**Hip-assist walking exoskeleton: product brief**

**Who it is for**
- Adults who walk, climb stairs or hike for hours and tire early.
- They wear a powered frame round the hips that helps each thigh forward and back. It carries no payload.

**What it must do**
- Torque at each hip: 12.2 N m peak, 4.2 N m lasting.
- Hip speed without load: 900 degrees a second.
- Forward and back range: at least 100 degrees forward and 25 back, so that the wearer can sit and climb.
- Sideways: the thigh moves freely at least 15 degrees in and 35 out.
- With the power off, the wearer can still walk.
- It is ready at switch-on in any posture, with no setting-up movement.
- The wearer can cut all drive power by hand at any time.

**Fit and size**
- One size, for hips 330 to 380 mm across over clothing.
- No wider than 600 mm over the hips at any setting, for narrow doors and turnstiles.
- Mass with battery: 2.4 kg.

**Power**
- Three hours of assisted walking on a charge.
- Battery below 100 Wh, so that it can travel in an aircraft cabin.

**Where it is used**
- Outdoors up to 35 °C, in dust and light rain, against sweaty clothing.

**Making it**
- 1,000 a year.
- The maker builds small machined, moulded and sewn equipment. It cannot lay up composites, and any tooling must pay for itself at this volume.
- This is a premium product. Cost matters, but less than weight and comfort.

# The design

**What one leg asks of its drive**

I start with the push on the thigh. A cuff at mid-thigh sits about 0.31 m below the hip axis, so 12.2 N m at the hip is a push of 12.2 / 0.31, or about 40 N. That is gentle on the leg. The difficulty is the reaction, which has to go into a soft body.

The width limit shapes the drive. At 380 mm hips, half of 600 mm leaves 110 mm a side. Padding, guard and a moving arm take 22.5 mm of that, so a drive can be at most 87 mm thick. A slim motor with a long gearhead in line is around 100 mm and does not fit. I choose a flat outer-rotor motor, 60 mm across and 7 mm high in its core, with the gears between it and the body. The whole pod is 49 mm thick.

The motor gives 0.55 N m lasting and 1.6 N m peak. Direct drive would need nearly eight of them. One planetary stage of 15, 45 and 105 teeth gives 8:1. At 95% efficiency that is 0.55 × 8 × 0.95 = 4.2 N m and 1.6 × 8 × 0.95 = 12.2 N m.

A ratio of 16:1 would halve the torque asked of the motor, but with this winding it fails on speed. At 900 degrees a second the hip turns at 150 rpm and this motor at 1,200 rpm. With 0.11 N m per amp it then generates about 14 V, which a 21.6 V pack can drive. At 16:1 it would generate 28 V. The low ratio also lets the leg turn the motor with the power off, since rotor inertia is felt as the square of the ratio. There is no brake.

At peak, each sun tooth in mesh carries 1.6 / 3 / 0.00375 = 142 N on a module of 0.5 and 5 mm of planet face. I make the gears in case-hardened 16MnCr5. The planets run on needle bearings and 4 mm pins, held at both ends by the carrier and its plate. The cuff sits about 70 mm inboard of the output, so its push also tilts the output by about 3 N m. A thin four-point bearing, 50.8 x 63.5 x 6.35, takes that alone and leaves room for the gear carrier inside it.

**A thigh that also swings sideways**

The sideways hinge could go above the drive. Each pod, about 0.6 kg by my estimate, would then swing with the leg, and its power leads would cross a moving joint. I put the hinge below the output instead, so no wire crosses a leg joint.

The output arm, milled from 7075, ends in a fork 78 mm below the hip axis. The thigh tube's own end is the hinge journal, in two acetal bushes about 30 mm apart. They resist 40 N × 0.228 m = 9.1 N m, or about 300 N each. Carbon would suit the tube, but the maker cannot lay it up. A bent 6061 tube, 16 x 1, has a section modulus of 166 mm³ and sees about 55 MPa at the front bush. A pinned collar between the bushes holds it lengthwise, and a screw point in the collar's slot stops the swing at 20 degrees in and 40 out.

This hinge lies outside the wearer's real hip joint, so the cuff must be free to slide along the tube. An acetal plug on the tube's end floats 42 mm in the cuff's extruded socket. A collar that the wearer can unscrew by hand keeps it in.

**Getting the reaction into the body**

Taken about a rear beam 66 mm above the hip axis, one drive's reaction is 12.2 + 40 × 0.066 = 14.8 N m. A belt alone would roll on the waist. The frame must resist twist and still adjust in width. I compare two sliding members, each 200 mm long under that twist. A 40 x 4 mm aluminium strip turns about 8 degrees. A 20 x 1 mm tube turns 1.2 degrees with little more than a third of the metal. The tubes win.

Each side tube slides 35 mm in an extruded 6061 beam and keeps 61 mm of engagement at the widest setting. A slit clamp with two M4 screws holds it. The tube is anodised against galling and stays dry, because the clamp works by friction.

Two lumbar stays carry the load from beam to belt. If both legs push the same way, each stay takes 14.8 N m. At the upper beam screw a 4 mm plate has 51 mm³ of section left, so it sees about 290 MPa. That rules out 6061 and calls for 7075. Even 7075 bears only about 160 MPa in fatigue, less at a hole, so the stays must be thickened there before release. The belt has a 1 mm polypropylene stiffener. Each pod also hangs on it by two posts, 101 mm from the hip axis. I size them for the full torque on that lever, 12.2 / 0.101 = 121 N between them.

**Power, sensing and weather**

A six-cell pack of 21.6 V and 3.4 Ah holds 73 Wh, which allows 24 W on average for three hours. Doubling the cells would give 146 Wh, past the cabin limit, and add about 300 g.

The pack and main board sit behind the waist in a flame-retardant PC-ABS housing. A latching button on its right side cuts both drives. Each pod has its own drive board on the motor cup, so only a power pair and a data cable run through each frame tube, with slack for the width setting. A magnet in the output arm faces a sensor on the guard, so the hip angle is known at switch-on.

**Making a thousand**

The pod shells are PC-ABS with 1.5 mm walls and 1.5 degrees of draft. At 1,000 of each hand I expect a mould to pay, and only the key window needs a slide. The pod brackets are milled from 7075 plate in two set-ups, because the output bearing's seat must be cut to a close fit in any case. Round drive parts are turned, and the fits that align the gears are held within 0.03 mm of true position. Guard and stays are laser-cut, and their screw holes drilled. The beam and sockets are sawn from extrusions. Foam and most of the cloth are die-cut. I buy motors, bearings, battery, buckles, button and screws.

Each pod is built on the bench, from the bracket outward: carrier and output bearing, clamp ring, geared motor, drive board, side tube, shells. The leg and guard go on from the body side. The side tube then slides into the beam while its plugs are drawn through to the main board. The cuffs go on next, and the battery and rear cover last. For service, four screws open the rear housing, the hip pad peels off the guard's screws, and the cuff unscrews by hand.

**Check against the brief**

- **Torque:** 12.2 and 4.2 N m by calculation, with no margin. To be tested. At lasting torque I estimate the pod's inside at 44 K above the air, so about 79 °C on a 35 °C day. The shell and the bare metal joined to the drive could then burn skin, so each drive board reads its motor's thermistor and cuts back the current before any face within reach gets too hot to touch. The pods can't be released until the setting has been found by test. It may cost lasting torque on hot days, in which case the pods must also shed more heat, and the model has no added way to do that yet.
- **Speed:** met by calculation, 14 V needed of 21.6 V, or about 18 V near empty.
- **Forward and back:** met, 120 and 30 degrees for 100 and 25. Rubber-covered posts stop the arm about 2 degrees beyond.
- **Sideways:** the hinge gives 20 and 40 degrees. I estimate that the cuff's float covers only about 10 degrees each way, and beyond that the cuff shifts on the thigh. Missed as free movement at the ends. The hinge turns further than the thigh, which would also set the cuff askew on the leg. So before release the float and the swing both ways must grow, and the cuff must be able to tilt on its tube, until the thigh is free 15 degrees in and 35 out at every width setting. The model doesn't have these changes yet: it still has the 42 mm float, the 20 and 40 degree stops and a cuff that can't tilt.
- **Power off:** to be tested for drag.
- **Ready in any posture:** met, by the sensor on the output, which is absolute over the hip's 150 degrees.
- **Stop:** one button cuts both drives. It sits behind the right hip, so reach is to be tested. It works through one transistor, which can fail shorted; a second cut-off must be added.
- **Hip width:** met, 317 to 387 mm between the pads for 330 to 380.
- **Overall width:** met, 460 to 530 mm of 600.
- **Mass:** missed. My estimate is 1.19 for the pods, 0.86 for frame, battery and belt, 0.35 for arms and rotors, 0.11 for thigh tubes and 0.25 for cuffs: 2.76 kg. A smaller battery or motor would cost running time or torque. Would the buyer accept 0.36 kg too much, plus what the changes to cuffs, pods and stays add, or must it come off before release?
- **Three hours:** to be tested against the 24 W average.
- **Battery:** met, 73 Wh of 100.
- **Dust and rain:** to be tested. The output bearing is sealed, but a 0.25 mm gap round the bracket is not, and the hip sensor's board lies bare: they need a seal and a coating. Sweat can rust the hinge's oiled pins and blackened stop screw, which must become stainless.
- **Cost:** not costed; parts and tools have to be priced before release. The milled parts will weigh most.

Three more weak spots remain open. The beam's wall is only 1.2 mm where the side tubes slide, and its stress beside the clamp's slit must be worked out. The width clamp depends on clean, dry tubes, so its grip when wet and dusty has to be found, and a positive lock added if it slips at 14.8 N m. The distance from hip to cuff is fixed, apart from the float; if short or tall wearers don't fit, it needs a setting.

design.py (build123d, millimetres) builds the pieces and their assembly, and ends with product, the parts list, where each made piece names the folder of its shop programs. Its other words: bodies: what moves as one, the first standing still; joins: how the copies of a body hold; joints: a tree, each at 0 in the pose drawn; stops: copies that meet at the end of a range; couples: gears, screws, belts and cables; cables: drawn only; order: each copy with the way it comes from, and how far; show: about six seconds of the product at work; stands: false if it is held, hung or bolted down; slings: cloth or cord fast to two bodies; yearly: how many are made in a year; spec: the ratings, loads, sizes and flows of such a product; drives: what moves each axis; tolerances: datums, sizes and fits that matter, by piece. Part 1 of 4:

FILE: design.py
"""Hip-assist walking exoskeleton: two geared hip drives on a rear frame, thigh tubes with cuffs, belt and shoulder straps.

The wearer faces -y and his left is +x. "side" is 1 for his left and -1 for his right.
Pieces of a pod are drawn about the hip axis, with z pointing away from the body from the pod's inner face.
"""

import math
from collections import namedtuple
from functools import cache

from build123d import *


SIDES = {1: "Left", -1: "Right"}
HIP_HEIGHT = 360.3  # hip axis above the cuffs' lowest edge
POD_X = 181  # middle of the body to a pod's inner face
FLEXION, EXTENSION, SWING_IN, SWING_OUT = 120, 30, 20, 40
DRAFT = 1.5  # the small radii at the roots of moulded ribs and bosses are left off

# Pod shells
POD_R, TAIL_R, TAIL_REACH, TAIL_ANGLE = 48, 30, 104, 45
POD_THICK, SEAM_Z = 49, 4
BEVEL_H, BEVEL_W, BEVEL_BLEND_R = 8, 12, 4  # the facet round the outer face
ROOF_KNEE, ROOF_SLOPE, ROOF_BLEND_R = 40, 8, 200  # the outer face falls away toward the tail
SHELL_WALL, SHELL_FLOOR = 1.5, 1.5
LIP_H, LIP_T, LIP_PLAY = 2, 1, 0.2
TOWER_D, WELL_D, TOWER_FLOOR = 8.4, 5.6, 2  # sunk seats of the shell screws
BOSS_D, PILOT_D, SHELL_SCREW_HOLE = 4.8, 1.9, 2.5  # for 2.2 mm thread-forming screws
POD_TOWERS = [(-40, -11, 33), (-11, -40, 33), (77, 87, 25), (53, 13, 34)]  # back, up, height
ROOF_REST_GAP = 2.1  # drive board to the rests over its screws, which take a knock on the shell
FLANK = math.degrees(math.asin((POD_R - TAIL_R) / TAIL_REACH))
KEY_SLOPE = TAIL_ANGLE - FLANK

# Key panel
PANEL_AT, PANEL_Z = 62, 18
PANEL_L, PANEL_W, PANEL_R, PANEL_T, PANEL_SUNK, PANEL_LEDGE = 60, 20, 4.5, 1.2, 0.8, 1.5
KEYS_AT, KEY_PITCH, KEY_D, OVAL_W = 3.5, 17, 9.5, 13
LAMPS_AT, LAMP_PITCH, LAMP_D, LIGHT_PIPE_D, LIGHT_PIPE_L = -16.5, 4, 1.6, 1.5, 6
KEY_POST_AT, KEY_GAP, KEY_SWITCH_H = 24, 6, 1.5
KEY_BOARD_L, KEY_BOARD_W, BOARD_T, KEY_PLUG_AT = 55, 16, 1.6, 10

# Output bearing: four-point thin section, 50.8 x 63.5 x 6.35
MAIN_BORE, MAIN_OD, MAIN_B, MAIN_PITCH, MAIN_BALL, MAIN_BALLS = 50.8, 63.5, 6.35, 57.15, 3.18, 33
MAIN_Z, MAIN_NIP, CARRIER_SHORT = 1, 0.03, 0.12  # the clamp ring is picked to nip the outer ring; the carrier ends short, so that the arm nips the inner one
CLAMP_RING_T, CLAMP_RING_BORE, CLAMP_RELIEF_D, CLAMP_RELIEF, CLAMP_PLAY = 1.2, 55.6, 59.6, 0.3, 0.1
MAIN_TOP = MAIN_Z + MAIN_B

# Pod bracket and the clamp of the side tube
BRACKET_T, BRACKET_RING_D, BRACKET_LIP_D, BRACKET_RIB, BRACKET_BACK_R = 12, 68.5, 60.5, 3.5, 40
EAR_CIRCLE, EAR_R, EARS, EAR_BLEND_R = 39.5, 3.7, 6, 3.5
RING_HOLES, SADDLE_HOLE = [(7, 38, (14,)), (4, 36.3, (38, 48))], (7, (67.5, 45.5))  # lightening: diameter and place
SADDLE_FROM, SADDLE_L, SADDLE_W, CAP_SCREW_PITCH, CAP_SCREW_SPAN = 62, 24, 31, 14, 25
CAP_GAP, CAP_SEAT, CAP_WALL, CAP_TOP, CAP_TOP_W, LOCATING_HOLE_D = 0.6, 8.6, 3, 14, 8, 4.2
FRAME_D, FRAME_WALL, FRAME_UP, FRAME_Z, FRAME_BEND_R = 20, 1, 66, 14.5, 45

# Planetary stage, 8 : 1
MODULE, SUN_TEETH, PLANET_TEETH, RING_TEETH, SHIFT, BACKLASH, PLANETS = 0.5, 15, 45, 105, 0.3, 0.03, 3
RATIO = 1 + RING_TEETH / SUN_TEETH
PLANET_CIRCLE = MODULE * (SUN_TEETH + PLANET_TEETH) / 2
GEAR_Z, GEAR_W, SUN_OVER = 10.2, 5, 0.5
RING_OD, RING_BORE, RING_KEY_D, RING_KEY_L, RING_KEY_CIRCLE = 58, 51.4, 2, 5, 29.1
PLANET_Z, PLANET_HUB_D, PLANET_HOLE_D, PLANET_HOLE_CIRCLE = 8.7, 11, 3.4, 7.4
PIN_PRESS, DOWEL_PRESS, BEARING_PRESS = 0.03, 0.02, 0.01
PIN_D, PIN_L, NEEDLE_OD, NEEDLE_L, NEEDLE_D, NEEDLE_WALL = 4, 16, 8, 8, 1.5, 0.5  # needle bearing HK0408
THRUST_D, THRUST_T, THRUST_SEAT_D, PLANET_FLOAT = 10, 0.2, 12, 0.3  # hardened washers on both sides of a planet
CARRIER_TOP, CARRIER_RIM_D, CARRIER_PILOT_D, CARRIER_FLOOR, PIN_VENT_D = 9, 53.6, 22, 1.8, 2.5
CAGE_T, CAGE_OD, CAGE_BORE, CAGE_POST_D, CAGE_SCREW_L, CAGE_SINK_D = 2, 37.5, 22.5, 5.5, 6, 4.5
CARRIER_FACE, THRUST_Z, CAGE_Z = MAIN_Z + CARRIER_SHORT, PLANET_Z - PLANET_FLOAT / 2 - THRUST_T, PLANET_Z + NEEDLE_L + PLANET_FLOAT / 2 + THRUST_T
OUTPUT_CIRCLE, OUTPUT_SCREWS, DOWEL_D, DOWEL_L, DOWEL_CIRCLE, DOWEL_ANGLE = 20.5, 6, 3, 8, 21.5, 240
CARRIER_WELL_D, CARRIER_WELL_CIRCLE = 11.5, 18
SUN_NECK_D, SUN_SEAT_D, SUN_PILOT_L, SUN_KNURL_D, SUN_KNURL_L = 6.2, 5, 7.2, 4.2, 6

# Gear housing, motor and its cup
HOUSING_FLANGE_T, HOUSING_RELIEF_D, CEILING_Z, DECK_Z, CAGE_ROOM_D, WEB_Z, WEB_T = 2, 56.5, 15.8, 17.2, 43, 19.7, 1.5
STATOR_D, STATOR_BORE, STATOR_Z, STATOR_H, STATOR_SLOTS, END_WINDING, STATOR_SHOULDER_D = 60, 30, 24.5, 7, 24, 2.5, 33
COIL_FROM, COIL_TO, COIL_ROOT_T, COIL_TIP_T, TOOTH_W, SHOE_T, SLOT_MOUTH = 17, 28.6, 0.6, 1.8, 2.4, 0.8, 3
ROTOR_OD, YOKE_BORE, REGISTER_D, AIR_GAP, POLES = 67, 64, 65, 0.5, 28
DISC_Z, DISC_T, DISC_HOLE_D, DISC_HOLE_CIRCLE, HUB_END, HUB_SHOULDER_D = 35, 1.5, 16, 19.5, 17.5, 10.4
SPINDLE_D, SPINDLE_SEAT_D, SPINDLE_B, SPINDLE_TOP, SHOULDER_BORE, BOND_PLAY = 8, 16, 5, 34, 14, 0.02  # ball bearings 688
CLIP_T, CLIP_GROOVE_D, CLIP_GROOVE_W = 0.8, 7.6, 0.9  # circlip DIN 471 8 x 0.8
MAGNET_D, MAGNET_H, MAGNET_SUNK = 6, 2.5, 2
CUP_BORE, CUP_OD, CUP_FLANGE_T, CUP_ROOF, CUP_TOP = 69, 71, 1.5, 37.3, 39.5
CUP_VENT_D, CUP_VENT_Z, CUP_VENT_ANGLES = 14, 27, range(75, 300, 30)  # through these the rotor stirs the pod's air
PAD_D, PAD_SUNK, THERMAL_PAD_T, ENCODER_HOLE_D = 54, 0.8, 1, 16
BOSS_HOLE_D, BOSS_HOLE_CIRCLE, BOSS_HOLE_L, BOSS_HOLE_COUNT = 4.5, 11.5, 11, 12
LEAD_ANGLE, DUCT_FROM, DUCT_L, DUCT_W, DUCT_H, DUCT_ROOM, DUCT_PLAY = 30, 29, 8, 13, 3.4, (7.2, 2), 0.3  # the motor leads' way under the rotor
DUCT_PEG_D, DUCT_PEG_L, DUCT_PEG_AT, DUCT_PEG_HOLE = 1.9, 2, (31.5, 5), 2
DRIVE_BOARD_D, TONGUE_TO, TONGUE_W, BOARD_CIRCLE, BOARD_SCREWS = 68, 56, 46, 30.5, 4
POWER_PLUG_AT, SIGNAL_PLUG_AT, SENSOR_PLUG_AT, HIP_PLUG_AT, PHASE_PITCH = -15.7, 15, 41, 30.5, 3.5  # sockets on the drive board's tongue
HOUSING_TOP = BRACKET_T + HOUSING_FLANGE_T
MOTOR_RATED, MOTOR_PEAK, GEAR_EFFICIENCY = 0.55, 1.6, 0.95  # N m

# Output arm, stops and guard
ARM_IN, ARM_T, ARM_W, ARM_BLEND_R = -5, 4, 40, 8
WEB_HOLE_D, WEB_HOLE = 22, (0, -38)
ARM_HUB_D, ARM_HOLE_D, ARM_PILOT_H, ARM_SEAT_D, ARM_SEAT_DEPTH, ARM_WINDOW_D, ARM_WINDOW_CIRCLE = 53.6, 19, 2.5, 8.2, 2.3, 9.5, 19.8
SENSOR_D, SENSOR_SCREWS, SENSOR_ROOM_D, SENSOR_ROOM_Z, HIP_MAGNET_Z, SENSOR_SOCKET_AT, SENSOR_SOCKET_W = 22, 16, 26, -2, -3, 6, 8  # hip angle sensor
HINGE_DROP, HINGE_Z, EYE_D, EYE_BORE, FORK_GAP = 78, 15, 26, 20, 20
CRANK_AT, CRANK_ANGLE, BRIDGE_TOP, BRIDGE_OUT = 59, 42, 18, 5
FORK_ROOM, FLANGE_RELIEF_W, FLANGE_RELIEF_UP = 11.5, 5, 11
BUSH_FLANGE_D, BUSH_FLANGE_T, BUSH_PLAY, BUSH_PROUD, COLLAR_D, COLLAR_PLAY = 21.6, 1.5, 0.25, 2.5, 22, 0.3
HINGE_PIN_D, HINGE_PIN_L, HINGE_PIN_PITCH = 4, 20, 10.4
STOP_SCREW_D, STOP_SCREW_L, DOG_D, DOG_L, DOG_TIP, STOP_SLOT_W, STOP_SLOT_RUN, STOP_SLOT_FLOOR = 6, 10, 4, 3, 8.3, 4.4, 5.6, 6  # set screw ISO 4028 M6 x 10
POST_ANGLES, POST_D, POST_THREAD_L, BUFFER_D, BUFFER_BORE = (-60, 0, 60), 7, 8, 14, 6.5
GUARD_R, GUARD_IN, GUARD_OUT = 47, -12, -8
GUARD_RIM, GUARD_SPOKE, GUARD_SPOKES, GUARD_SEAT_D, GUARD_LEG, GUARD_BLEND_R = 3, 3, 6, 10, 5.5, 1.5
HANGER_ANGLE, HANGER_REACH, HANGER_PITCH = 75, 101, 18  # the guard's tongue, by which the pod hangs on the belt
HANGER_D, HANGER_SPIGOT_D, HANGER_SQUEEZE = 9, 6, 0.1
PAD_R, PAD_TOP, PAD_CORNER_R, PAD_FOAM, PAD_FOAM_INSET = 50, 88, 25, 10, 1.2

# Thigh tube, socket and cuff
TUBE_D, TUBE_WALL, TUBE_BEND_R, END_CAP_T, END_CAP_L = 16, 1, 45, 2, 9
TUBE_CORNERS = [(0, -68, 0), (-73, -76, -112)]  # from the hinge's centre: outward, back, up
TUBE_SPLAY, SOCKET_DOWN, CUFF_YAW = 6, 89, 8
SOCKET_L, BARREL_D, SOCKET_BACK, RIDGE_D, RIDGE_OUT, SOCKET_BLEND_R = 60, 23.5, 14, 15, 9.5, 2
WING_W, WING_H, WING_T, WING_R, WING_HOLES = 66, 55, 2, 15, (43, 28)
SOCKET_WALL, SOCKET_VOID_R, SOCKET_DRAIN_D = 1.4, 0.8, 12
RIVET_D, RIVET_HEAD_D, RIVET_HEAD_H, RIVET_HOLE, RIVET_BORE, RIVET_ROLL_D = 4, 7, 1.2, 4.2, 2.8, 6
SOCKET_BORE, SOCKET_DEPTH, NUT_THREAD, NUT_THREAD_L, SOCKET_THREAD_L = 19, 57, 20, 7, 9  # M20 x 1
NUT_D, NUT_H, NUT_BORE, NUT_RIBS, NUT_RIB_AT, NUT_RIB_W, NUT_RIB_H = 24.5, 21, 16.4, 4, 0, 3, 1.5
NUT_RELIEF_D, NUT_RELIEF_W = 18.6, 1.5
LOCK_CORD, LOCK_GROOVE_W, LOCK_GROOVE_DEPTH = 1, 1.4, 0.75  # O-ring 20 x 1, whose drag keeps the collar from working loose
CUFF_FLOAT, PLUG_D, SPIGOT_L, SPIGOT_BORE, PLUG_PIN_D, PLUG_PIN_L, PLUG_PIN_UP = 42, 18.7, 22, 9, 3, 16, 8
TUBE_IN_SOCKET = NUT_THREAD_L + CUFF_FLOAT / 2
CUFF_H, CUFF_FOAM, CUFF_OUT, CUFF_IN, CUFF_BACK, CUFF_GAP_AT, CUFF_GAP, CUFF_SLIDER_AT = 85, 3, 61, -103, 178, 84, 6, 68
CUFF_RADII = (78, 78, 74, 34)  # outer back, inner back, inner front, outer front
CUFF_STRAP_W = 50
CUFF_PLATE_T, CUFF_PLATE_H, CUFF_PLATE_HOLE, THIGH_PAD_T, THIGH_PAD_H = 1.2, 44, 30, 6, 54

# Rear frame and housing
BACK_Y, BEAM_STAND = 145, 16
STAY_PITCH, STAY_T, STAY_W, STAY_END_W = 128, 4, 23, 10
BEAM_L, BEAM_OD, BEAM_BORE, BEAM_SEAT, BEAM_SEAT_L = 220, 22.6, 17, 20.15, 99  # between the seats the wall stays thick, round the cable hole
BEAM_DRILL, BEAM_DRILL_L, BEAM_FLAT, BEAM_BEVEL, BEAM_BEVEL_END = 19.8, 99.5, 9.6, 4.7, 7
FOOT_W, FOOT_T, FOOT_L, FOOT_NECK, FOOT_SCREWS, LUG_W, LUG_OUT, RELIEF_R = 36, 4.5, 12, 18, (STAY_PITCH, 28), 16, 18.5, 2
FOOT_GROOVE_W, FOOT_GROOVE_DEPTH = 14, 2  # the stay bears on the foot round its screws
SLIT_W, SLIT_CUTTER_D, SLIT_AT, SLIT_OUT, CLAMP_L, CLAMP_OUT = 1.5, 50, 88, 27, 24, 14
GUIDE_AT, GUIDE_LUG_L, WIDTH_TRAVEL, FRAME_END = 56, 11, 35, 14
BEAM_CABLE_D, CONDUIT_D, CONDUIT_WALL, CONDUIT_FROM, CONDUIT_L = 13.6, 14, 1, 7, 11  # wide enough for an XT30 plug
LINER_D, LINER_BORE, LINER_L, LINER_PROUD, GRIP_BORE, GRIP_SLIT = 18.4, 15.4, 5, 1, 5.2, 1.5  # rubber in the side tube's ends
CASE_W, CASE_H, CASE_R, CASE_UP, CASE_SEAM, CASE_DEEP, CASE_EDGE_R = 180, 88, 16, 130, 28, 43.5, 6
CASE_SCREWS, CASE_MOUNTS, CASE_TOWER_Z, CASE_PORT_Z = (156, 62), (STAY_PITCH, 60), 12, BEAM_STAND
LAP_H, LAP_T, LAP_PLAY = 1.5, 0.7, 0.15  # the cover laps into the housing, against rain
MAIN_BOARD_L, MAIN_BOARD_W, MAIN_BOARD_UP, MAIN_BOARD_Z, MAIN_BOARD_SCREWS = 92, 46, 12, 7, (84, 38)
RAIL_PLUG_AT, BUS_PLUG_AT, BATTERY_PLUG_AT, SIDE_PLUG_UP, XT30_PITCH = 7.5, 19.3, 31, -10, 5  # sockets on the main board
BATTERY_W, BATTERY_H, BATTERY_T, BATTERY_UP, BATTERY_Z, BATTERY_PLAY, BATTERY_PAD_T, CELLS = 113, 72, 19.5, 4.5, 20.5, 0.3, 3, 6
TRAY_T, TRAY_SLOT, TRAY_SLOT_UP, RAIL_AT, RAIL_UP, RAIL_DOWN, RAIL_GAP, RIB_T = 0.8, (13, 6.5), -25, 49, 37, -29.5, 28, 1.1
BUTTON_D, SOCKET_NECK_D = 16, 12
CASE_GROMMET, POD_GROMMET, POD_GROMMET_AT = (16, 12, 19, 2), (6, 4, 9, 1.5), 50  # hole, bore, flange and its thickness

# Cables and their plugs
RAIL_WIRE_D, BUS_CABLE_D, BATTERY_WIRE_D, PHASE_WIRE_D, SIGNAL_WIRE_D, SENSOR_CABLE_D, CABLE_BEND = 2.3, 2.2, 2.6, 1.6, 1, 1.4, 3.3
HARNESS_R, HARNESS_AT, CABLE_SLACK, WAVE_FROM, WAVE_PITCH, WAVE_H, WAVES = 1.4, 2.9, 5.5, 32, 18, 8.5, 7
XT30_H, XT30_PLUG_IN, GH_H, XH_H, KEY_WIRE_D, KEY_WIRES = 5.2, 6.5, 4.2, 6, 0.7, 6

# Belt and straps; heights count from the hip axis
CLOTH, LINING, WEBBING, BELT_FOAM, SHOULDER_FOAM = 0.5, 0.3, 1, 5, 5
BELT_T = LINING + BELT_FOAM + CLOTH
BELT_X, BELT_TIP, BELT_KNEE, BELT_RADII = 150, (103, -47), -4, (34, 60)
BELT_Y = BACK_Y - BELT_T
BELT_UP, BELT_EDGES = 113, [(-43, 49), (-35, 59), (-71, 63)]  # lower and upper edge at the front, the sides and the back
STIFFENER_T, STIFFENER_EDGES, STIFFENER_TIP, STIFFENER_HOLE_D, STIFFENER_HOLE_AT = 1, [(-28, 18), (-28, 22), (-24, 56)], 8, 50, 28
BINDING_W, PAD_BINDING_T, BINDING_GAP, BELT_CORNER_R, CUFF_CORNER_R = 7, 0.8, 4, 18, 12
POCKET_L, POCKET_H, POCKET_T, POCKET_AT, ZIP_L, ZIP_UP = 76, 60, 20, (44, 138), 50, 10
WAIST_W, WAIST_BUCKLE_L, WAIST_BUCKLE_Y = 38, 78, -72
STRAP_W, STRAP_BUCKLE_L, STRAP_BUCKLE_UP, ANCHOR_AT, ANCHOR_FOOT = 25, 58, 211, 31, 134
BUCKLE_T, BUCKLE_BAR = 9, 4
STRAP_ROOT = (24, 125)  # on the belt's back
# The strap's way over the shoulder, which a straight length of webbing follows: corner and radius.
STRAP_WAY = [((53, BACK_Y + WEBBING / 2, 440), 60), ((69, 91, 505), 45), ((94, 21, 499), 55), ((115, -30, 418), 70), ((121, -17, 286), 10)]
STRAP_L, STRAP_TWIST_UP = 1060, 255
SHOULDER_PAD_L, SHOULDER_PAD_W, SHOULDER_PAD_R, SLEEVE_L, SLEEVE_W = 190, 70, 24, 140, 62
SLIDER_L, SLIDER_T, SLIDER_BAR = 22, 4, 3
SLIDER_PLACES = {1: (3, 21), -1: (0, 260)}
PAD_STARTS = {1: (3, 2), -1: (1, 5)}
SLEEVE_STARTS = {1: (3, 33), -1: (1, 28)}

UP = (Align.CENTER, Align.CENTER, Align.MIN)
DOWN = (Align.CENTER, Align.CENTER, Align.MAX)
TAPER = math.tan(math.radians(DRAFT))


def polar(radius, degrees):
    return radius * math.cos(math.radians(degrees)), radius * math.sin(math.radians(degrees))


def circle_of(radius, count, start=0):
    return [polar(radius, start + k * 360 / count) for k in range(count)]


def corners_of(across, along, centre=(0, 0)):
    return [(centre[0] + i * across / 2, centre[1] + j * along / 2) for i, j in ((1, 1), (-1, 1), (-1, -1), (1, -1))]


def handed(shape, side):
    return shape if side > 0 else mirror(shape, Plane.YZ)


def turned(profile):
    """The solid of a turned profile: (diameter, z) or (diameter, z, chamfer), all the way round."""
    with BuildPart() as part:
        with BuildSketch(Plane.XZ):
            Polygon(*[(d / 2, z) for d, z in chamfered(profile)], align=None)
        revolve(axis=Axis.Z)
    return part.part


def chamfered(profile):
    points = []
    for k, (d, z, *size) in enumerate(profile):
        for other in (profile[k - 1], profile[(k + 1) % len(profile)]) if size else ():
            share = size[0] / math.hypot((other[0] - d) / 2, other[1] - z)
            points.append((d + (other[0] - d) * share, z + (other[1] - z) * share))
        if not size:
            points.append((d, z))
    return points


def tapered(diameter, z0, z1, draft):
    """A round boss or core pin of that diameter at z0, which narrows by the draft on its way to z1."""
    far = diameter / 2 - abs(z1 - z0) * math.tan(math.radians(draft))
    return Solid.make_cone(diameter / 2, far, abs(z1 - z0), Plane((0, 0, z0), z_dir=(0, 0, z1 - z0)))


def rib(a, b, z0, z1, root=RIB_T + 0.3, tip=RIB_T - 0.1):
    """A drafted rib from a to b, with its root at z0."""
    a, b = Vector(*a), Vector(*b)
    way = (b - a).normalized()
    across, lean = Vector(-way.Y, way.X), (root - tip) / 2
    rims = [Wire.make_polygon([p + across * s * wide / 2 + Vector(0, 0, z) for p, s in ((a + way * short, 1), (b - way * short, 1), (b - way * short, -1), (a + way * short, -1))])
            for z, wide, short in ((z0, root, 0), (z1, tip, lean))]
    return Solid.make_loft(rims, ruled=True)


# ---------------------------------------------------------------- hip drive

def tooth_points(teeth, shift, root, tip, backlash, steps=2):
    """Radius and half angle of an involute tooth of 20 degrees, from root to tip."""
    pitch, angle = MODULE * teeth / 2, math.radians(20)
    base = pitch * math.cos(angle)
    half = (MODULE * (math.pi / 2 + 2 * shift * math.tan(angle)) - backlash) / (2 * pitch) + math.tan(angle) - angle
    start = max(root, base)
    radii = [start + (tip - start) * k / steps for k in range(steps + 1)]
    flank = [(r, math.degrees(half - math.tan(math.acos(base / r)) + math.acos(base / r))) for r in radii]
    return [(root, flank[0][1])] * (root < base) + flank


def gear_outline(teeth, shift, root, tip, backlash):
    flank, edges = tooth_points(teeth, shift, root, tip, backlash), []
    for k in range(teeth):
        at, step = k * 360 / teeth, 360 / teeth
        for way in (-1, 1):
            points = [polar(r, at + way * half) for r, half in flank]
            edges += [Edge.make_three_point_arc(*points[-3:])] + [Edge.make_line(*points[:2])] * (len(points) > 3)
        edges.append(Edge.make_three_point_arc(polar(tip, at - flank[-1][1]), polar(tip, at), polar(tip, at + flank[-1][1])))
        edges.append(Edge.make_three_point_arc(polar(root, at + flank[0][1]), polar(root, at + step / 2), polar(root, at + step - flank[0][1])))
    return Face(Wire.combine(edges)[0])


SUN_TIP_D = MODULE * (SUN_TEETH + 2 + 2 * SHIFT)
PLANET_TIP_D = MODULE * (PLANET_TEETH + 2 - 2 * SHIFT)
RING_ROOT_D = MODULE * (RING_TEETH + 2.5 - 2 * SHIFT)
TOOTH_DEPTH = 2.25 * MODULE
SUN_FROM, SUN_TO = GEAR_Z - SUN_OVER, GEAR_Z + GEAR_W + SUN_OVER
SUN_PILOT_D, SUN_PILOT_TO, KNURL_HOLE_D = SUN_SEAT_D - 0.01, HUB_END + SUN_PILOT_L, SUN_KNURL_D - 0.1
SUN_END = SUN_PILOT_TO + SUN_KNURL_L
PLANET_FACE, PLANET_HOLES = GEAR_Z - PLANET_Z, circle_of(PLANET_HOLE_CIRCLE, 9)
PIN_SEAT_D, DOWEL_SEAT_D, SPINDLE_BORE, PLANET_BORE = PIN_D - PIN_PRESS, DOWEL_D - DOWEL_PRESS, SPINDLE_SEAT_D - BEARING_PRESS, NEEDLE_OD - BEARING_PRESS


def sun_profile(stock=0):
    """The ground pilot centres it. The hardened straight knurl cuts its splines beyond the bearing, where the hub may swell."""
    return [(0, SUN_FROM), (SUN_TIP_D, SUN_FROM), (SUN_TIP_D, SUN_TO), (SUN_NECK_D, SUN_TO), (SUN_NECK_D, HUB_END), (SUN_PILOT_D + stock, HUB_END),
            (SUN_PILOT_D + stock, SUN_PILOT_TO - 0.4 - stock / 2), (SUN_KNURL_D, SUN_PILOT_TO), (SUN_KNURL_D, SUN_END, 0.4), (0, SUN_END)]


def planet_profile(stock=0):
    top = PLANET_FACE + GEAR_W
    return [(PLANET_BORE - stock, 0, 0.3 + stock / 2), (PLANET_HUB_D, 0), (PLANET_HUB_D, PLANET_FACE), (PLANET_TIP_D, PLANET_FACE), (PLANET_TIP_D, top), (PLANET_HUB_D, top),
            (PLANET_HUB_D, NEEDLE_L), (PLANET_BORE - stock, NEEDLE_L, 0.3 + stock / 2)]


def make_sun_gear():  # its knurl is drawn plain
    with BuildPart() as sun:
        add(turned(sun_profile()))
        with BuildSketch(Plane.XY.offset(SUN_FROM)):
            Circle(SUN_TIP_D)
            add(gear_outline(SUN_TEETH, SHIFT, SUN_TIP_D / 2 - TOOTH_DEPTH, SUN_TIP_D / 2, BACKLASH), mode=Mode.SUBTRACT)
        extrude(amount=SUN_TO - SUN_FROM, mode=Mode.SUBTRACT)
    return sun.part


def make_planet_gear():
    with BuildPart() as planet:
        with BuildSketch(Plane.XY.offset(PLANET_FACE)):
            add(gear_outline(PLANET_TEETH, -SHIFT, PLANET_TIP_D / 2 - TOOTH_DEPTH, PLANET_TIP_D / 2, BACKLASH))
            Circle(PLANET_HUB_D / 2, mode=Mode.SUBTRACT)
        extrude(amount=GEAR_W)
        add(turned([(PLANET_BORE, 0, 0.3), (PLANET_HUB_D, 0), (PLANET_HUB_D, NEEDLE_L), (PLANET_BORE, NEEDLE_L, 0.3)]))
        with Locations(*PLANET_HOLES):
            Hole(PLANET_HOLE_D / 2)
    return planet.part


RING_KEYS = circle_of(RING_KEY_CIRCLE, PLANETS, 60)
RING_KEY_SEAT = RING_KEY_D + 0.05
RING_PRESS_D = RING_OD + 0.04
RING_GAPS = (RING_TEETH, -SHIFT, RING_BORE / 2 - 0.1, RING_ROOT_D / 2, -BACKLASH)


def ring_profile(stock=0):
    return [(RING_BORE, GEAR_Z), (RING_PRESS_D + stock, GEAR_Z), (RING_PRESS_D + stock, GEAR_Z + GEAR_W, 0.4 + stock / 2), (RING_BORE, GEAR_Z + GEAR_W)]


def make_ring_gear():
    with BuildPart() as ring:
        add(turned(ring_profile()))
        with BuildSketch(Plane.XY.offset(GEAR_Z)):
            add(gear_outline(*RING_GAPS))
            with Locations(*RING_KEYS):  # half seats of the pins that key it to the housing
                Circle(RING_KEY_SEAT / 2)
        extrude(amount=GEAR_W, mode=Mode.SUBTRACT)
    return ring.part


PLANET_PLACES = circle_of(PLANET_CIRCLE, PLANETS)
OUTPUT_HOLES = circle_of(OUTPUT_CIRCLE, OUTPUT_SCREWS, 30)
DOWEL_PLACE = polar(DOWEL_CIRCLE, DOWEL_ANGLE)
CAGE_POSTS, CARRIER_WELLS = circle_of(PLANET_CIRCLE, PLANETS, 60), circle_of(CARRIER_WELL_CIRCLE, PLANETS, 60)
CARRIER_ROOF, PIN_Z, CAGE_THREAD_L = CARRIER_TOP - CARRIER_FLOOR, CAGE_Z + CAGE_T - PIN_L, CAGE_SCREW_L - CAGE_T + 1
CARRIER_PROFILE = [(0, CARRIER_ROOF), (CARRIER_PILOT_D, CARRIER_ROOF), (CARRIER_PILOT_D, CARRIER_FACE, 0.4), (MAIN_BORE, CARRIER_FACE, 0.4),
                   (MAIN_BORE, MAIN_TOP), (CARRIER_RIM_D, MAIN_TOP), (CARRIER_RIM_D, CARRIER_TOP), (0, CARRIER_TOP)]


def make_planet_carrier():  # pins and dowel are pressed down to the floors of their seats; the plate lands on the posts
    with BuildPart() as carrier:
        add(turned(CARRIER_PROFILE))
        with Locations(*[(*p, CAGE_Z) for p in CAGE_POSTS]):
            Cylinder(CAGE_POST_D / 2, CAGE_Z - CARRIER_TOP, align=DOWN)
            Hole(2 / 2, CAGE_THREAD_L)  # M2
            Hole(1.6 / 2, CAGE_THREAD_L + 1)
        with Locations(*PLANET_PLACES):
            Hole(PIN_VENT_D / 2)
            for diameter, floor in ((PIN_SEAT_D, PIN_Z), (THRUST_SEAT_D, THRUST_Z)):
                with Locations((0, 0, floor)):
                    Cylinder(diameter / 2, CARRIER_TOP, align=UP, mode=Mode.SUBTRACT)
        with Locations(*OUTPUT_HOLES):
            Hole(4 / 2)  # M4
        with Locations(DOWEL_PLACE):
            Cylinder(DOWEL_SEAT_D / 2, CARRIER_FACE + DOWEL_L / 2, align=UP, mode=Mode.SUBTRACT)
        with Locations(*CARRIER_WELLS):
            Cylinder(CARRIER_WELL_D / 2, CARRIER_ROOF, align=UP, mode=Mode.SUBTRACT)
    return carrier.part


def blend_inside_corners(sketch, radius):
    """Rounds the sharp hollow corners of a sketch that is being built."""
    face = sketch.sketch_local.faces()[0]
    hollow = [v for v in face.vertices() if sum(face.is_inside(Vector(v) + Vector(*p)) for p in circle_of(0.2, 24, 7)) > 13]
    fillet(hollow, radius)


def carrier_plate_outline():
    with BuildSketch() as outline:
        Circle(CAGE_OD / 2)
        Circle(CAGE_BORE / 2, mode=Mode.SUBTRACT)
    return outline.sketch


def make_carrier_plate():
    with BuildPart() as plate:
        extrude(carrier_plate_outline(), CAGE_T)
        with Locations(*[(*p, CAGE_T) for p in CAGE_POSTS]):
            CounterSinkHole(2.4 / 2, CAGE_SINK_D / 2, counter_sink_angle=90)
        with Locations(*PLANET_PLACES):
            Hole(PIN_SEAT_D / 2)
    return plate.part


EAR_PLACES = circle_of(EAR_CIRCLE, EARS)
BOSS_HOLES = circle_of(BOSS_HOLE_CIRCLE, BOSS_HOLE_COUNT)
FLANGE_BLANK_D = 2 * (EAR_CIRCLE + EAR_R) + 0.6


@cache
def flange_outline():
    with BuildSketch() as outline:
        Circle(CUP_OD / 2 + 0.7)
        with PolarLocations(EAR_CIRCLE / 2, EARS):
            SlotCenterToCenter(EAR_CIRCLE, 2 * EAR_R)
        blend_inside_corners(outline, EAR_BLEND_R)
    return outline.sketch


SPIGOT_D, CUP_PILOT_D, STATOR_SEAT_D = MAIN_OD - 0.03, CUP_BORE - 0.05, STATOR_BORE - 0.04
SPIGOT_END, STEP_D = MAIN_TOP + CLAMP_RING_T, CAGE_ROOM_D + 2 * WEB_T
HOUSING_PROFILE = [(SPINDLE_BORE, SPINDLE_TOP, 0.3), (SPINDLE_BORE, SPINDLE_TOP - SPINDLE_B), (SHOULDER_BORE, SPINDLE_TOP - SPINDLE_B), (SHOULDER_BORE, WEB_Z + SPINDLE_B),
                   (SPINDLE_BORE, WEB_Z + SPINDLE_B), (SPINDLE_BORE, WEB_Z, 0.3), (CAGE_ROOM_D, WEB_Z), (CAGE_ROOM_D, CEILING_Z), (HOUSING_RELIEF_D, CEILING_Z),
                   (HOUSING_RELIEF_D, GEAR_Z + GEAR_W), (RING_OD, GEAR_Z + GEAR_W), (RING_OD, SPIGOT_END, 0.6), (SPIGOT_D, SPIGOT_END, 0.4), (SPIGOT_D, BRACKET_T),
                   (FLANGE_BLANK_D, BRACKET_T), (FLANGE_BLANK_D, HOUSING_TOP), (CUP_PILOT_D, HOUSING_TOP), (CUP_PILOT_D, DECK_Z, 0.4), (STEP_D, DECK_Z), (STEP_D, WEB_Z + WEB_T, 0.8),
                   (STATOR_SHOULDER_D, WEB_Z + WEB_T), (STATOR_SHOULDER_D, STATOR_Z), (STATOR_SEAT_D, STATOR_Z), (STATOR_SEAT_D, SPINDLE_TOP, 1)]
DUCT_PEGS = [(DUCT_PEG_AT[0], way * DUCT_PEG_AT[1]) for way in (1, -1)]
DUCT_HOLES = [tuple(Vector(*p).rotate(Axis.Z, LEAD_ANGLE))[:2] for p in DUCT_PEGS]
CLAMP_RING_PROFILE = [(CLAMP_RING_BORE, MAIN_TOP + CLAMP_RELIEF), (CLAMP_RELIEF_D, MAIN_TOP + CLAMP_RELIEF), (CLAMP_RELIEF_D, MAIN_TOP - MAIN_NIP),
                      (MAIN_OD - 2 * CLAMP_PLAY, MAIN_TOP - MAIN_NIP, 0.3), (MAIN_OD - 2 * CLAMP_PLAY, SPIGOT_END), (RING_OD - 4 * CLAMP_PLAY, SPIGOT_END),
                      (RING_OD - 4 * CLAMP_PLAY, GEAR_Z - CLAMP_PLAY), (CLAMP_RING_BORE, GEAR_Z - CLAMP_PLAY)]


def make_clamp_ring():  # its flange nips the output bearing's outer ring, and its collar shuts in the ring gear and the key pins
    return turned(CLAMP_RING_PROFILE)


def trim_flange(z, thickness):
    with BuildSketch(Plane.XY.offset(z)) as waste:
        Circle(FLANGE_BLANK_D)
        add(flange_outline(), mode=Mode.SUBTRACT)
        with Locations(*EAR_PLACES):
            Circle(3.4 / 2)
    return Solid.extrude(waste.sketch.faces().sort_by(SortBy.AREA)[-1], (0, 0, thickness)), *(Solid.make_cylinder(3.4 / 2, thickness, Plane((*p, z))) for p in EAR_PLACES)


def make_gear_housing():
    with BuildPart() as housing:
        add(turned(HOUSING_PROFILE))
        add(trim_flange(BRACKET_T, HOUSING_FLANGE_T), mode=Mode.SUBTRACT)
        with Locations(*[(*p, GEAR_Z + GEAR_W) for p in RING_KEYS]):
            Cylinder(RING_KEY_SEAT / 2, GEAR_Z + GEAR_W - MAIN_TOP, align=DOWN, mode=Mode.SUBTRACT)
        with Locations(*[(*p, SPINDLE_TOP) for p in BOSS_HOLES]):
            Hole(BOSS_HOLE_D / 2, BOSS_HOLE_L)
        with Locations(*[(*p, DECK_Z) for p in DUCT_HOLES]):
            Hole(DUCT_PEG_HOLE / 2, DUCT_PEG_L + 0.5)
    return housing.part


def duct_room():
    with BuildPart() as room:
        with BuildSketch(Plane.YZ):
            Trapezoid(*DUCT_ROOM, 90 - DRAFT, align=(Align.CENTER, Align.MIN))
        extrude(amount=2 * DUCT_FROM)
    return room.part


def make_lead_duct():  # bonded over the motor's leads before the rotor goes on; it holds them down on the housing
    with BuildPart() as duct:
        with BuildSketch():
            with Locations((DUCT_FROM + DUCT_L / 2, 0)):
                RectangleRounded(DUCT_L, DUCT_W, 1)
        extrude(amount=DUCT_H, taper=DRAFT)
        add(duct_room(), mode=Mode.SUBTRACT)
        with Locations(*DUCT_PEGS):
            add(tapered(DUCT_PEG_D, 0, -DUCT_PEG_L, DRAFT))
    return duct.part


BOARD_HOLES = circle_of(BOARD_CIRCLE, BOARD_SCREWS, 45)
CUP_PROFILE = [(ENCODER_HOLE_D, CUP_TOP - PAD_SUNK), (ENCODER_HOLE_D, CUP_ROOF), (CUP_BORE, CUP_ROOF), (CUP_BORE, HOUSING_TOP, 0.3), (FLANGE_BLANK_D, HOUSING_TOP),
               (FLANGE_BLANK_D, HOUSING_TOP + CUP_FLANGE_T), (CUP_OD, HOUSING_TOP + CUP_FLANGE_T), (CUP_OD, CUP_TOP, 0.8), (PAD_D, CUP_TOP), (PAD_D, CUP_TOP - PAD_SUNK)]


def cup_notch():
    """Open to the flange, so that the cup drops over the lead duct."""
    with BuildSketch() as notch:
        with Locations(polar(CUP_OD / 2, LEAD_ANGLE)):
            RectangleRounded(2 * DUCT_L, DUCT_W + 2 * DUCT_PLAY, 3.2, rotation=LEAD_ANGLE)
    return notch.sketch


CUP_VENTS = [Plane((*polar(CUP_OD / 2, angle), CUP_VENT_Z), z_dir=(*polar(1, angle), 0)) for angle in CUP_VENT_ANGLES]


def make_motor_cup():
    with BuildPart() as cup:
        add(turned(CUP_PROFILE))
        add(trim_flange(HOUSING_TOP, CUP_FLANGE_T), mode=Mode.SUBTRACT)
        with Locations(*BOARD_HOLES):
            Hole(2 / 2)  # M2
        extrude(cup_notch(), DECK_Z + DUCT_H + DUCT_PLAY, mode=Mode.SUBTRACT)
        with Locations(*CUP_VENTS):
            Hole(CUP_VENT_D / 2, 4)
    return cup.part


DISC_TOP, DISC_D = DISC_Z + DISC_T, REGISTER_D - 0.04
CLIP_GROOVE = (WEB_Z - CLIP_GROOVE_W, WEB_Z)
SUN_SEAT_TO, KNURL_HOLE_TO, MAGNET_SEAT_D = SUN_PILOT_TO + 0.5, SUN_END + 1, MAGNET_D + 0.1
DISC_HOLES = circle_of(DISC_HOLE_CIRCLE, 6)
JOURNAL_D = SPINDLE_D - BOND_PLAY  # it slips through the bearings and is bonded, so that no pressing goes through their balls
HUB_PROFILE = [(SUN_SEAT_D, HUB_END), (JOURNAL_D, HUB_END, 0.3), (JOURNAL_D, SPINDLE_TOP), (HUB_SHOULDER_D, SPINDLE_TOP), (HUB_SHOULDER_D, DISC_Z), (DISC_D, DISC_Z, 0.3), (DISC_D, DISC_TOP),
               (MAGNET_SEAT_D, DISC_TOP), (MAGNET_SEAT_D, DISC_TOP - MAGNET_SUNK), (0, DISC_TOP - MAGNET_SUNK), (0, KNURL_HOLE_TO + 0.75), (KNURL_HOLE_D, KNURL_HOLE_TO),
               (KNURL_HOLE_D, SUN_SEAT_TO + 0.4), (SUN_SEAT_D, SUN_SEAT_TO + 0.25)]


def make_rotor_hub():
    with BuildPart() as hub:
        add(turned(HUB_PROFILE))
        add(turned([(CLIP_GROOVE_D, CLIP_GROOVE[0]), (SPINDLE_D + 1, CLIP_GROOVE[0]), (SPINDLE_D + 1, CLIP_GROOVE[1]), (CLIP_GROOVE_D, CLIP_GROOVE[1])]), mode=Mode.SUBTRACT)
        with Locations(*DISC_HOLES):
            Hole(DISC_HOLE_D / 2)
    return hub.part


def thermal_pad_outline():
    with BuildSketch() as outline:
        Circle(PAD_D / 2 - 0.1)
        Circle(ENCODER_HOLE_D / 2 + 1, mode=Mode.SUBTRACT)
    return outline.sketch


def make_thermal_pad():  # as cut; the drive board squeezes it
    with BuildPart() as pad:
        extrude(thermal_pad_outline(), THERMAL_PAD_T)
    return pad.part


def drive_board_outline():
    with BuildSketch() as outline:
        Circle(DRIVE_BOARD_D / 2)
        with Locations((TONGUE_TO / 2, 0)):
            RectangleRounded(TONGUE_TO, TONGUE_W, 3)
        blend_inside_corners(outline, 3)
        with Locations(*BOARD_HOLES):
            Circle(2.2 / 2, mode=Mode.SUBTRACT)
    return outline.sketch


def make_drive_board():
    with BuildPart() as board:
        extrude(drive_board_outline(), BOARD_T)
    return board.part


# ---------------------------------------------------------------- pod bracket and shells

SADDLE_AT = (SADDLE_FROM + SADDLE_L / 2, FRAME_UP)
CAP_HOLES = corners_of(CAP_SCREW_PITCH, CAP_SCREW_SPAN, SADDLE_AT)
POST_PLACES, PLAIN_EARS = ([polar(EAR_CIRCLE, TAIL_ANGLE + turn + angle) for angle in POST_ANGLES] for turn in (0, 180))
LIGHTENING = [(d, [polar(r, TAIL_ANGLE + way * angle) for angle in angles for way in SIDES]) for d, r, angles in RING_HOLES] + [(SADDLE_HOLE[0], SADDLE_HOLE[1:])]
BRACKET_ARM = [polar(BRACKET_RING_D / 2 - 2, TAIL_ANGLE - 28), (SADDLE_FROM + SADDLE_L, FRAME_UP - SADDLE_W / 2), (SADDLE_FROM + SADDLE_L, FRAME_UP + SADDLE_W / 2),
               (SADDLE_FROM, FRAME_UP + SADDLE_W / 2), polar(BRACKET_RING_D / 2 - 2, TAIL_ANGLE + 28)]


@cache
def bracket_outline():
    with BuildSketch() as arm:
        Polygon(*BRACKET_ARM, align=None)
        fillet(arm.vertices().filter_by(lambda v: v.X >= SADDLE_FROM - 0.1), 3)
    with BuildSketch() as outline:
        Polygon((0, 0), *[polar(2 * EAR_CIRCLE, TAIL_ANGLE + angle) for angle in POST_ANGLES], align=None)
        Circle(BRACKET_BACK_R, mode=Mode.INTERSECT)  # the ring is deeper from post to post
        Circle(BRACKET_RING_D / 2)
        add(arm.sketch)
        with PolarLocations(EAR_CIRCLE / 2, EARS, TAIL_ANGLE):
            SlotCenterToCenter(EAR_CIRCLE, 2 * EAR_R)
        blend_inside_corners(outline, EAR_BLEND_R)
    return outline.sketch


@cache
def bracket_foot():
    """What of the bracket stands through the inner shell: the ring, and the roots of the stop posts."""
    with BuildSketch() as foot:
        Circle(BRACKET_RING_D / 2)
        for angle in POST_ANGLES:
            with Locations(polar(EAR_CIRCLE / 2, TAIL_ANGLE + angle)):
                SlotCenterToCenter(EAR_CIRCLE, 2 * EAR_R, rotation=TAIL_ANGLE + angle)
        blend_inside_corners(foot, EAR_BLEND_R)
    return foot.sketch


@cache
def bracket_pocket():
    with BuildSketch() as pocket:
        Polygon(*BRACKET_ARM, align=None)
        offset(amount=-BRACKET_RIB, kind=Kind.INTERSECTION)
        Circle(EAR_CIRCLE + EAR_R, mode=Mode.SUBTRACT)
        with Locations((SADDLE_FROM, 0)):
            Rectangle(2 * SADDLE_L, 4 * FRAME_UP, align=(Align.MIN, Align.CENTER), mode=Mode.SUBTRACT)
        fillet(pocket.vertices(), EAR_BLEND_R)
    return pocket.sketch


@cache
def make_left_pod_bracket():
    with BuildPart() as bracket:
        extrude(Pos(Z=SHELL_FLOOR) * bracket_outline(), BRACKET_T - SHELL_FLOOR)
        extrude(bracket_foot(), SHELL_FLOOR, dir=(0, 0, 1))
        with Locations(*POST_PLACES):  # the outer two stop the arm; all three carry the guard
            Cylinder(POST_D / 2, -GUARD_OUT, align=DOWN)
        add(turned([(0, 0), (BRACKET_LIP_D, 0), (BRACKET_LIP_D, MAIN_Z), (MAIN_OD, MAIN_Z), (MAIN_OD, BRACKET_T - 0.4), (MAIN_OD + 0.8, BRACKET_T), (0, BRACKET_T)]), mode=Mode.SUBTRACT)
        extrude(bracket_pocket(), BRACKET_T, mode=Mode.SUBTRACT)
        with BuildSketch(Plane.XY.offset(FRAME_Z)):  # bed of the side tube
            with Locations((SADDLE_FROM + SADDLE_L, FRAME_UP)):
                SlotCenterToCenter(2 * SADDLE_L, FRAME_D)
                Rectangle(4 * SADDLE_L, FRAME_D, align=(Align.CENTER, Align.MAX), mode=Mode.SUBTRACT)
        revolve(axis=Axis((0, FRAME_UP, FRAME_Z), (1, 0, 0)), mode=Mode.SUBTRACT)
        for diameter, places in LIGHTENING:
            with Locations(*places):
                Hole(diameter / 2)
        with Locations(*PLAIN_EARS, *CAP_HOLES):
            Hole(3 / 2)  # M3
        with Locations(*POST_PLACES):  # M3 from both ends
            Hole(2.5 / 2)
            with Locations((0, 0, GUARD_OUT), (0, 0, BRACKET_T - POST_THREAD_L + 1)):
                Cylinder(3 / 2, POST_THREAD_L, align=UP, mode=Mode.SUBTRACT)
    return bracket.part


def make_right_pod_bracket():
    return mirror(make_left_pod_bracket(), Plane.YZ)


CAP_FOOT = BRACKET_T + CAP_GAP - FRAME_Z


def tube_cap_section():
    with BuildSketch() as section:
        Circle(FRAME_D / 2 + CAP_WALL)
        Rectangle(CAP_TOP_W, CAP_TOP, align=(Align.CENTER, Align.MIN))
        with Locations((0, CAP_FOOT)):
            Rectangle(SADDLE_W, CAP_SEAT - CAP_FOOT, align=(Align.CENTER, Align.MIN))
            Rectangle(SADDLE_W, FRAME_D, align=(Align.CENTER, Align.MAX), mode=Mode.SUBTRACT)
        Circle(FRAME_D / 2, mode=Mode.SUBTRACT)
        Rectangle(FRAME_D, FRAME_D, align=(Align.CENTER, Align.MAX), mode=Mode.SUBTRACT)
    return section.sketch


def make_tube_cap():
    with BuildPart() as cap:
        extrude(Plane.YZ * tube_cap_section(), SADDLE_L / 2, both=True)
        with Locations(*corners_of(CAP_SCREW_PITCH, CAP_SCREW_SPAN)):
            Hole(3.4 / 2)
        Hole(4 / 2)  # M4; the screw's end stands in a hole of the tube, so that the pod can neither roll nor walk off
    return cap.part


# The shells are drawn with x along the key panel's flank.
TO_SHELL = Rot(Z=-KEY_SLOPE)
TAIL_CENTRE = polar(TAIL_REACH, FLANK)

KEY_PLANE = Plane((PANEL_AT, POD_R - (PANEL_Z - SEAM_Z) * TAPER, PANEL_Z), x_dir=(1, 0, 0), z_dir=(0, 1, TAPER))
SHELL_TOWERS = [(*tuple((TO_SHELL * Pos(a, b)).position)[:2], h) for a, b, h in POD_TOWERS]
ROOF_RESTS = [(*p, CUP_TOP + BOARD_T + ROOF_REST_GAP) for p in circle_of(BOARD_CIRCLE, BOARD_SCREWS, 45 + FLANK)]


def teardrop(inset):
    with BuildSketch() as outline:
        with BuildLine():
            on_hub = [Vector(*polar(POD_R - inset, a)) for a in (90, 180, 2 * FLANK - 90)]
            on_tail = [Vector(*TAIL_CENTRE) + Vector(*polar(TAIL_R - inset, a)) for a in (2 * FLANK - 90, FLANK, 90)]
            ThreePointArc(*on_hub)
            Line(on_hub[-1], on_tail[0])
            ThreePointArc(*on_tail)
            Line(on_tail[-1], on_hub[0])
        make_face()
    return outline.sketch


@cache
def pod_body(inset):
    """The white shell's outer body, or the same so much further in, which then reaches below the seam."""
    below = 1 if inset else 0
    with BuildPart() as body:
        extrude(Pos(Z=SEAM_Z - below) * teardrop(inset - below * TAPER), POD_THICK, taper=DRAFT)
        with BuildSketch(Plane((0, 0, 0), x_dir=(*polar(1, FLANK), 0), z_dir=(*polar(1, FLANK - 90), 0))) as roof:
            top, far = POD_THICK - inset, 2 * TAIL_REACH
            Polygon((-far, top), (ROOF_KNEE, top), (far, top - (far - ROOF_KNEE) * math.tan(math.radians(ROOF_SLOPE))), (far, far), (-far, far), align=None)
            fillet(roof.vertices().sort_by_distance((ROOF_KNEE, top))[0], ROOF_BLEND_R)
        extrude(amount=far, both=True, mode=Mode.SUBTRACT)
        rim = [e for e in body.edges() if min(v.Z for v in e.vertices()) > SEAM_Z + 1 and e.length > 0 and abs(e.position_at(0.5).Z - SEAM_Z) > 1]
        flanks = [e for f in body.faces() if abs(f.normal_at().Z) < 0.2 for e in f.edges()]
        slope = math.atan2(BEVEL_H, BEVEL_W)
        share = 1 - inset * (math.sin(slope) + math.cos(slope) - 1) / (BEVEL_W * math.sin(slope))  # keeps the wall even
        rim = [e for e in rim if e in flanks]
        flank = body.faces().sort_by(Axis.Y)[-1]
        chamfer([e for e in rim if e in flank.edges()], share * BEVEL_H, share * BEVEL_W, reference=flank)
        facets = [f for f in body.faces() if 0.5 < f.normal_at().Z < 0.95]
        fillet([e for e in body.edges() if sum(e in f.edges() for f in facets) == 1], BEVEL_BLEND_R - inset)
    return body.part


def tube_way(grow):
    """The notch in which the side tube leaves the pod's tail."""
    radius, plane = FRAME_D / 2 + grow, Plane((SADDLE_AT[0] + 5, FRAME_UP, FRAME_Z), x_dir=(0, 1, 0), z_dir=(1, 0, 0))
    with BuildPart() as way:
        with BuildSketch(plane):
            with BuildLine():
                arc = CenterArc((0, 0), radius, 4, 172)
                Polyline(arc @ 1, arc @ 1 + arc % 1 * FRAME_Z, arc @ 0 - arc % 0 * FRAME_Z, arc @ 0)
            make_face()
        extrude(amount=2 * TAIL_REACH)
    return TO_SHELL * way.part


def key_window():
    with BuildPart() as window:
        with BuildSketch(KEY_PLANE.offset(-PANEL_SUNK)):
            RectangleRounded(PANEL_L + 0.9, PANEL_W + 0.4, PANEL_R + 0.2)
        extrude(amount=PANEL_SUNK + 1)
        with BuildSketch(KEY_PLANE):
            RectangleRounded(PANEL_L - 2 * PANEL_LEDGE, PANEL_W - 2 * PANEL_LEDGE, PANEL_R - PANEL_LEDGE)
        extrude(amount=-SHELL_WALL - 0.5)
    return window.part


def key_slide():
    """The room of the side core that forms the window."""
    with BuildPart() as slide:
        add(key_window())
        with BuildSketch(KEY_PLANE.offset(-PANEL_SUNK / 2)):
            RectangleRounded(PANEL_L + 3, PANEL_W + 3, PANEL_R + 1.5)
        extrude(amount=POD_R, dir=(0, 1, 0))
    return slide.part


def shell_bosses():
    bosses = []
    for x, y, z in SHELL_TOWERS + ROOF_RESTS:
        with BuildPart() as boss:
            with Locations((x, y)):
                add(tapered(BOSS_D, z, POD_THICK, -0.5))
            add(pod_body(SHELL_WALL / 2), mode=Mode.INTERSECT)
            add(Pos(x, y) * tapered(PILOT_D, z, POD_THICK, 0.5) & pod_body(SHELL_WALL), mode=Mode.SUBTRACT)
        bosses.append(boss.part)
    return bosses


@cache
def make_left_pod_shell():
    bosses, window, way = shell_bosses(), key_window(), tube_way(0.4)
    with BuildPart() as shell:
        add(pod_body(0))
        add(pod_body(SHELL_WALL), mode=Mode.SUBTRACT)
        add(bosses)
        add([window, way], mode=Mode.SUBTRACT)
    return shell.part


def make_right_pod_shell():
    return mirror(make_left_pod_shell(), Plane.YZ)


@cache
def inner_body(inset):
    """The black inner shell's outer body, or its room."""
    with BuildPart() as body:
        if inset:
            extrude(Pos(Z=SHELL_FLOOR) * teardrop(inset), SEAM_Z + LIP_H, taper=-0.5)
        else:
            extrude(Pos(Z=SEAM_Z) * teardrop(0), SEAM_Z, dir=(0, 0, -1), taper=DRAFT)
            fillet(body.edges().group_by(Axis.Z)[0], 1.5)
    return body.part


def tower(z0, z1):
    """A hollow post that rises from z0 to z1, and the well in which its screw is sunk."""
    way = math.copysign(1, z1 - z0)
    seat = z1 - way * TOWER_FLOOR
    return tapered(TOWER_D, z0 + way, z1, 0.75), [tapered(WELL_D, z0, seat, 0.75), Solid.make_cylinder(SHELL_SCREW_HOLE / 2, TOWER_FLOOR, Plane((0, 0, seat), z_dir=(0, 0, way)))]


SHELL_FIXINGS = [CAP_HOLES[0], CAP_HOLES[3]]


@cache
def make_left_inner_shell():
    lip = SHELL_WALL + LIP_PLAY
    with BuildPart() as tongue:  # closes the white shell's notch under the side tube
        extrude(Pos(Z=SEAM_Z) * teardrop(0), FRAME_Z - SEAM_Z - 4, taper=DRAFT)
        extrude(Pos(Z=SEAM_Z) * teardrop(lip + LIP_T - 0.02), FRAME_Z, taper=-0.5, mode=Mode.SUBTRACT)
        add(tube_way(0.15), mode=Mode.INTERSECT)
    with BuildPart() as shell:
        add(inner_body(0))
        extrude(Pos(Z=SEAM_Z) * teardrop(lip), LIP_H, taper=DRAFT)
        add(tongue.part)
        add(inner_body(lip + LIP_T), mode=Mode.SUBTRACT)
        with Locations(TO_SHELL * Pos(SADDLE_AT[0], FRAME_UP, FRAME_Z) * Rot(Y=90)):
            Cylinder(FRAME_D / 2 + 0.3, TAIL_REACH, align=UP, mode=Mode.SUBTRACT)
        for x, y, z in SHELL_TOWERS:
            post, well = tower(0, z)
            add(Pos(x, y) * post)
            add([Pos(x, y) * w for w in well], mode=Mode.SUBTRACT)
        with BuildSketch() as room:
            add(TO_SHELL * bracket_foot())
            offset(amount=0.25)
        extrude(room.sketch, SHELL_FLOOR, dir=(0, 0, 1), mode=Mode.SUBTRACT)
        with Locations(*[TO_SHELL * Pos(*p) for p in SHELL_FIXINGS]):
            Cylinder(3.5 / 2, SHELL_FLOOR, align=UP, mode=Mode.SUBTRACT)
        with Locations(TO_SHELL * Pos(*polar(POD_GROMMET_AT, HANGER_ANGLE))):
            Cylinder(POD_GROMMET[0] / 2, SHELL_FLOOR, align=UP, mode=Mode.SUBTRACT)
    return shell.part


def make_right_inner_shell():
    return mirror(make_left_inner_shell(), Plane.YZ)


KEY_PLACES = [(KEYS_AT + way * KEY_PITCH / 2, 0) for way in (-1, 1)]
LAMP_PLACES = [(LAMPS_AT, k * LAMP_PITCH) for k in (-1, 0, 1)]
KEY_POSTS = [(way * KEY_POST_AT, 0) for way in (-1, 1)]


def make_key_panel():
    with BuildPart() as panel:
        with BuildSketch():
            RectangleRounded(PANEL_L, PANEL_W, PANEL_R)
            with Locations((KEYS_AT, 0)):
                SlotCenterToCenter(KEY_PITCH, OVAL_W + 0.4, mode=Mode.SUBTRACT)
            with Locations(*LAMP_PLACES):
                Circle(LAMP_D / 2, mode=Mode.SUBTRACT)
        extrude(amount=PANEL_T)
        with Locations(*KEY_POSTS):
            add(tapered(BOSS_D - 0.4, 0, -KEY_GAP, 1))
            add(tapered(PILOT_D, -KEY_GAP, 0, 0.5), mode=Mode.SUBTRACT)
    return panel.part


@cache
def key_mat_hollow():
    with BuildPart() as hollow:
        with BuildSketch(Plane.XY.offset(-KEY_GAP)):
            with Locations((KEYS_AT, 0)):
                SlotCenterToCenter(KEY_PITCH, OVAL_W - 1.5)
        extrude(amount=KEY_GAP)
    return hollow.part


def make_key_mat():
    with BuildPart() as mat:
        with BuildSketch():  # skirt, trapped between panel and board
            with Locations((KEYS_AT, 0)):
                SlotCenterToCenter(KEY_PITCH, KEY_BOARD_W)
        extrude(amount=-KEY_GAP)
        with BuildSketch():
            with Locations((KEYS_AT, 0)):
                SlotCenterToCenter(KEY_PITCH, OVAL_W)
        extrude(amount=PANEL_T + 0.2)
        with Locations(*KEY_PLACES):
            add(turned([(0, PANEL_T), (KEY_D, PANEL_T), (KEY_D, PANEL_T + 1, 0.4), (0, PANEL_T + 1)]))
        add(key_mat_hollow(), mode=Mode.SUBTRACT)
        with Locations(*KEY_PLACES):  # plungers over the switches
            add(tapered(3.5, 0, KEY_SWITCH_H + 0.3 - KEY_GAP, 3))
    return mat.part


def key_board_outline():
    with BuildSketch() as outline:
        RectangleRounded(KEY_BOARD_L, KEY_BOARD_W, 3)
        with Locations(*KEY_POSTS):
            Circle(SHELL_SCREW_HOLE / 2, mode=Mode.SUBTRACT)
    return outline.sketch


def make_key_board():
    with BuildPart() as board:
        extrude(key_board_outline(), BOARD_T)
    return board.part


def make_stop_buffer():  # stretched over its post; it also holds the inner shell up to the bracket
    return turned([(BUFFER_BORE, GUARD_OUT), (BUFFER_D, GUARD_OUT), (BUFFER_D, 0), (BUFFER_BORE, 0)])


# The guard is drawn with x along its tongue. It has seats for the posts of either pod.
GUARD_SEATS = [polar(EAR_CIRCLE, angle) for angle in sorted({way * (TAIL_ANGLE + angle - HANGER_ANGLE) for angle in POST_ANGLES for way in SIDES})]
HANGER_PLACES, SENSOR_HOLES = ([(x, way * pitch / 2) for way in (1, -1)] for x, pitch in ((HANGER_REACH, HANGER_PITCH), (0, SENSOR_SCREWS)))
HANGER_Z = BELT_X + BELT_T - POD_X
HANGER_END = HANGER_Z - CLOTH - STIFFENER_T
HANGER_PROFILE = [(3, HANGER_END), (HANGER_SPIGOT_D, HANGER_END, 0.3), (HANGER_SPIGOT_D, HANGER_Z - HANGER_SQUEEZE), (HANGER_D, HANGER_Z - HANGER_SQUEEZE, 0.3), (HANGER_D, GUARD_IN), (3, GUARD_IN)]
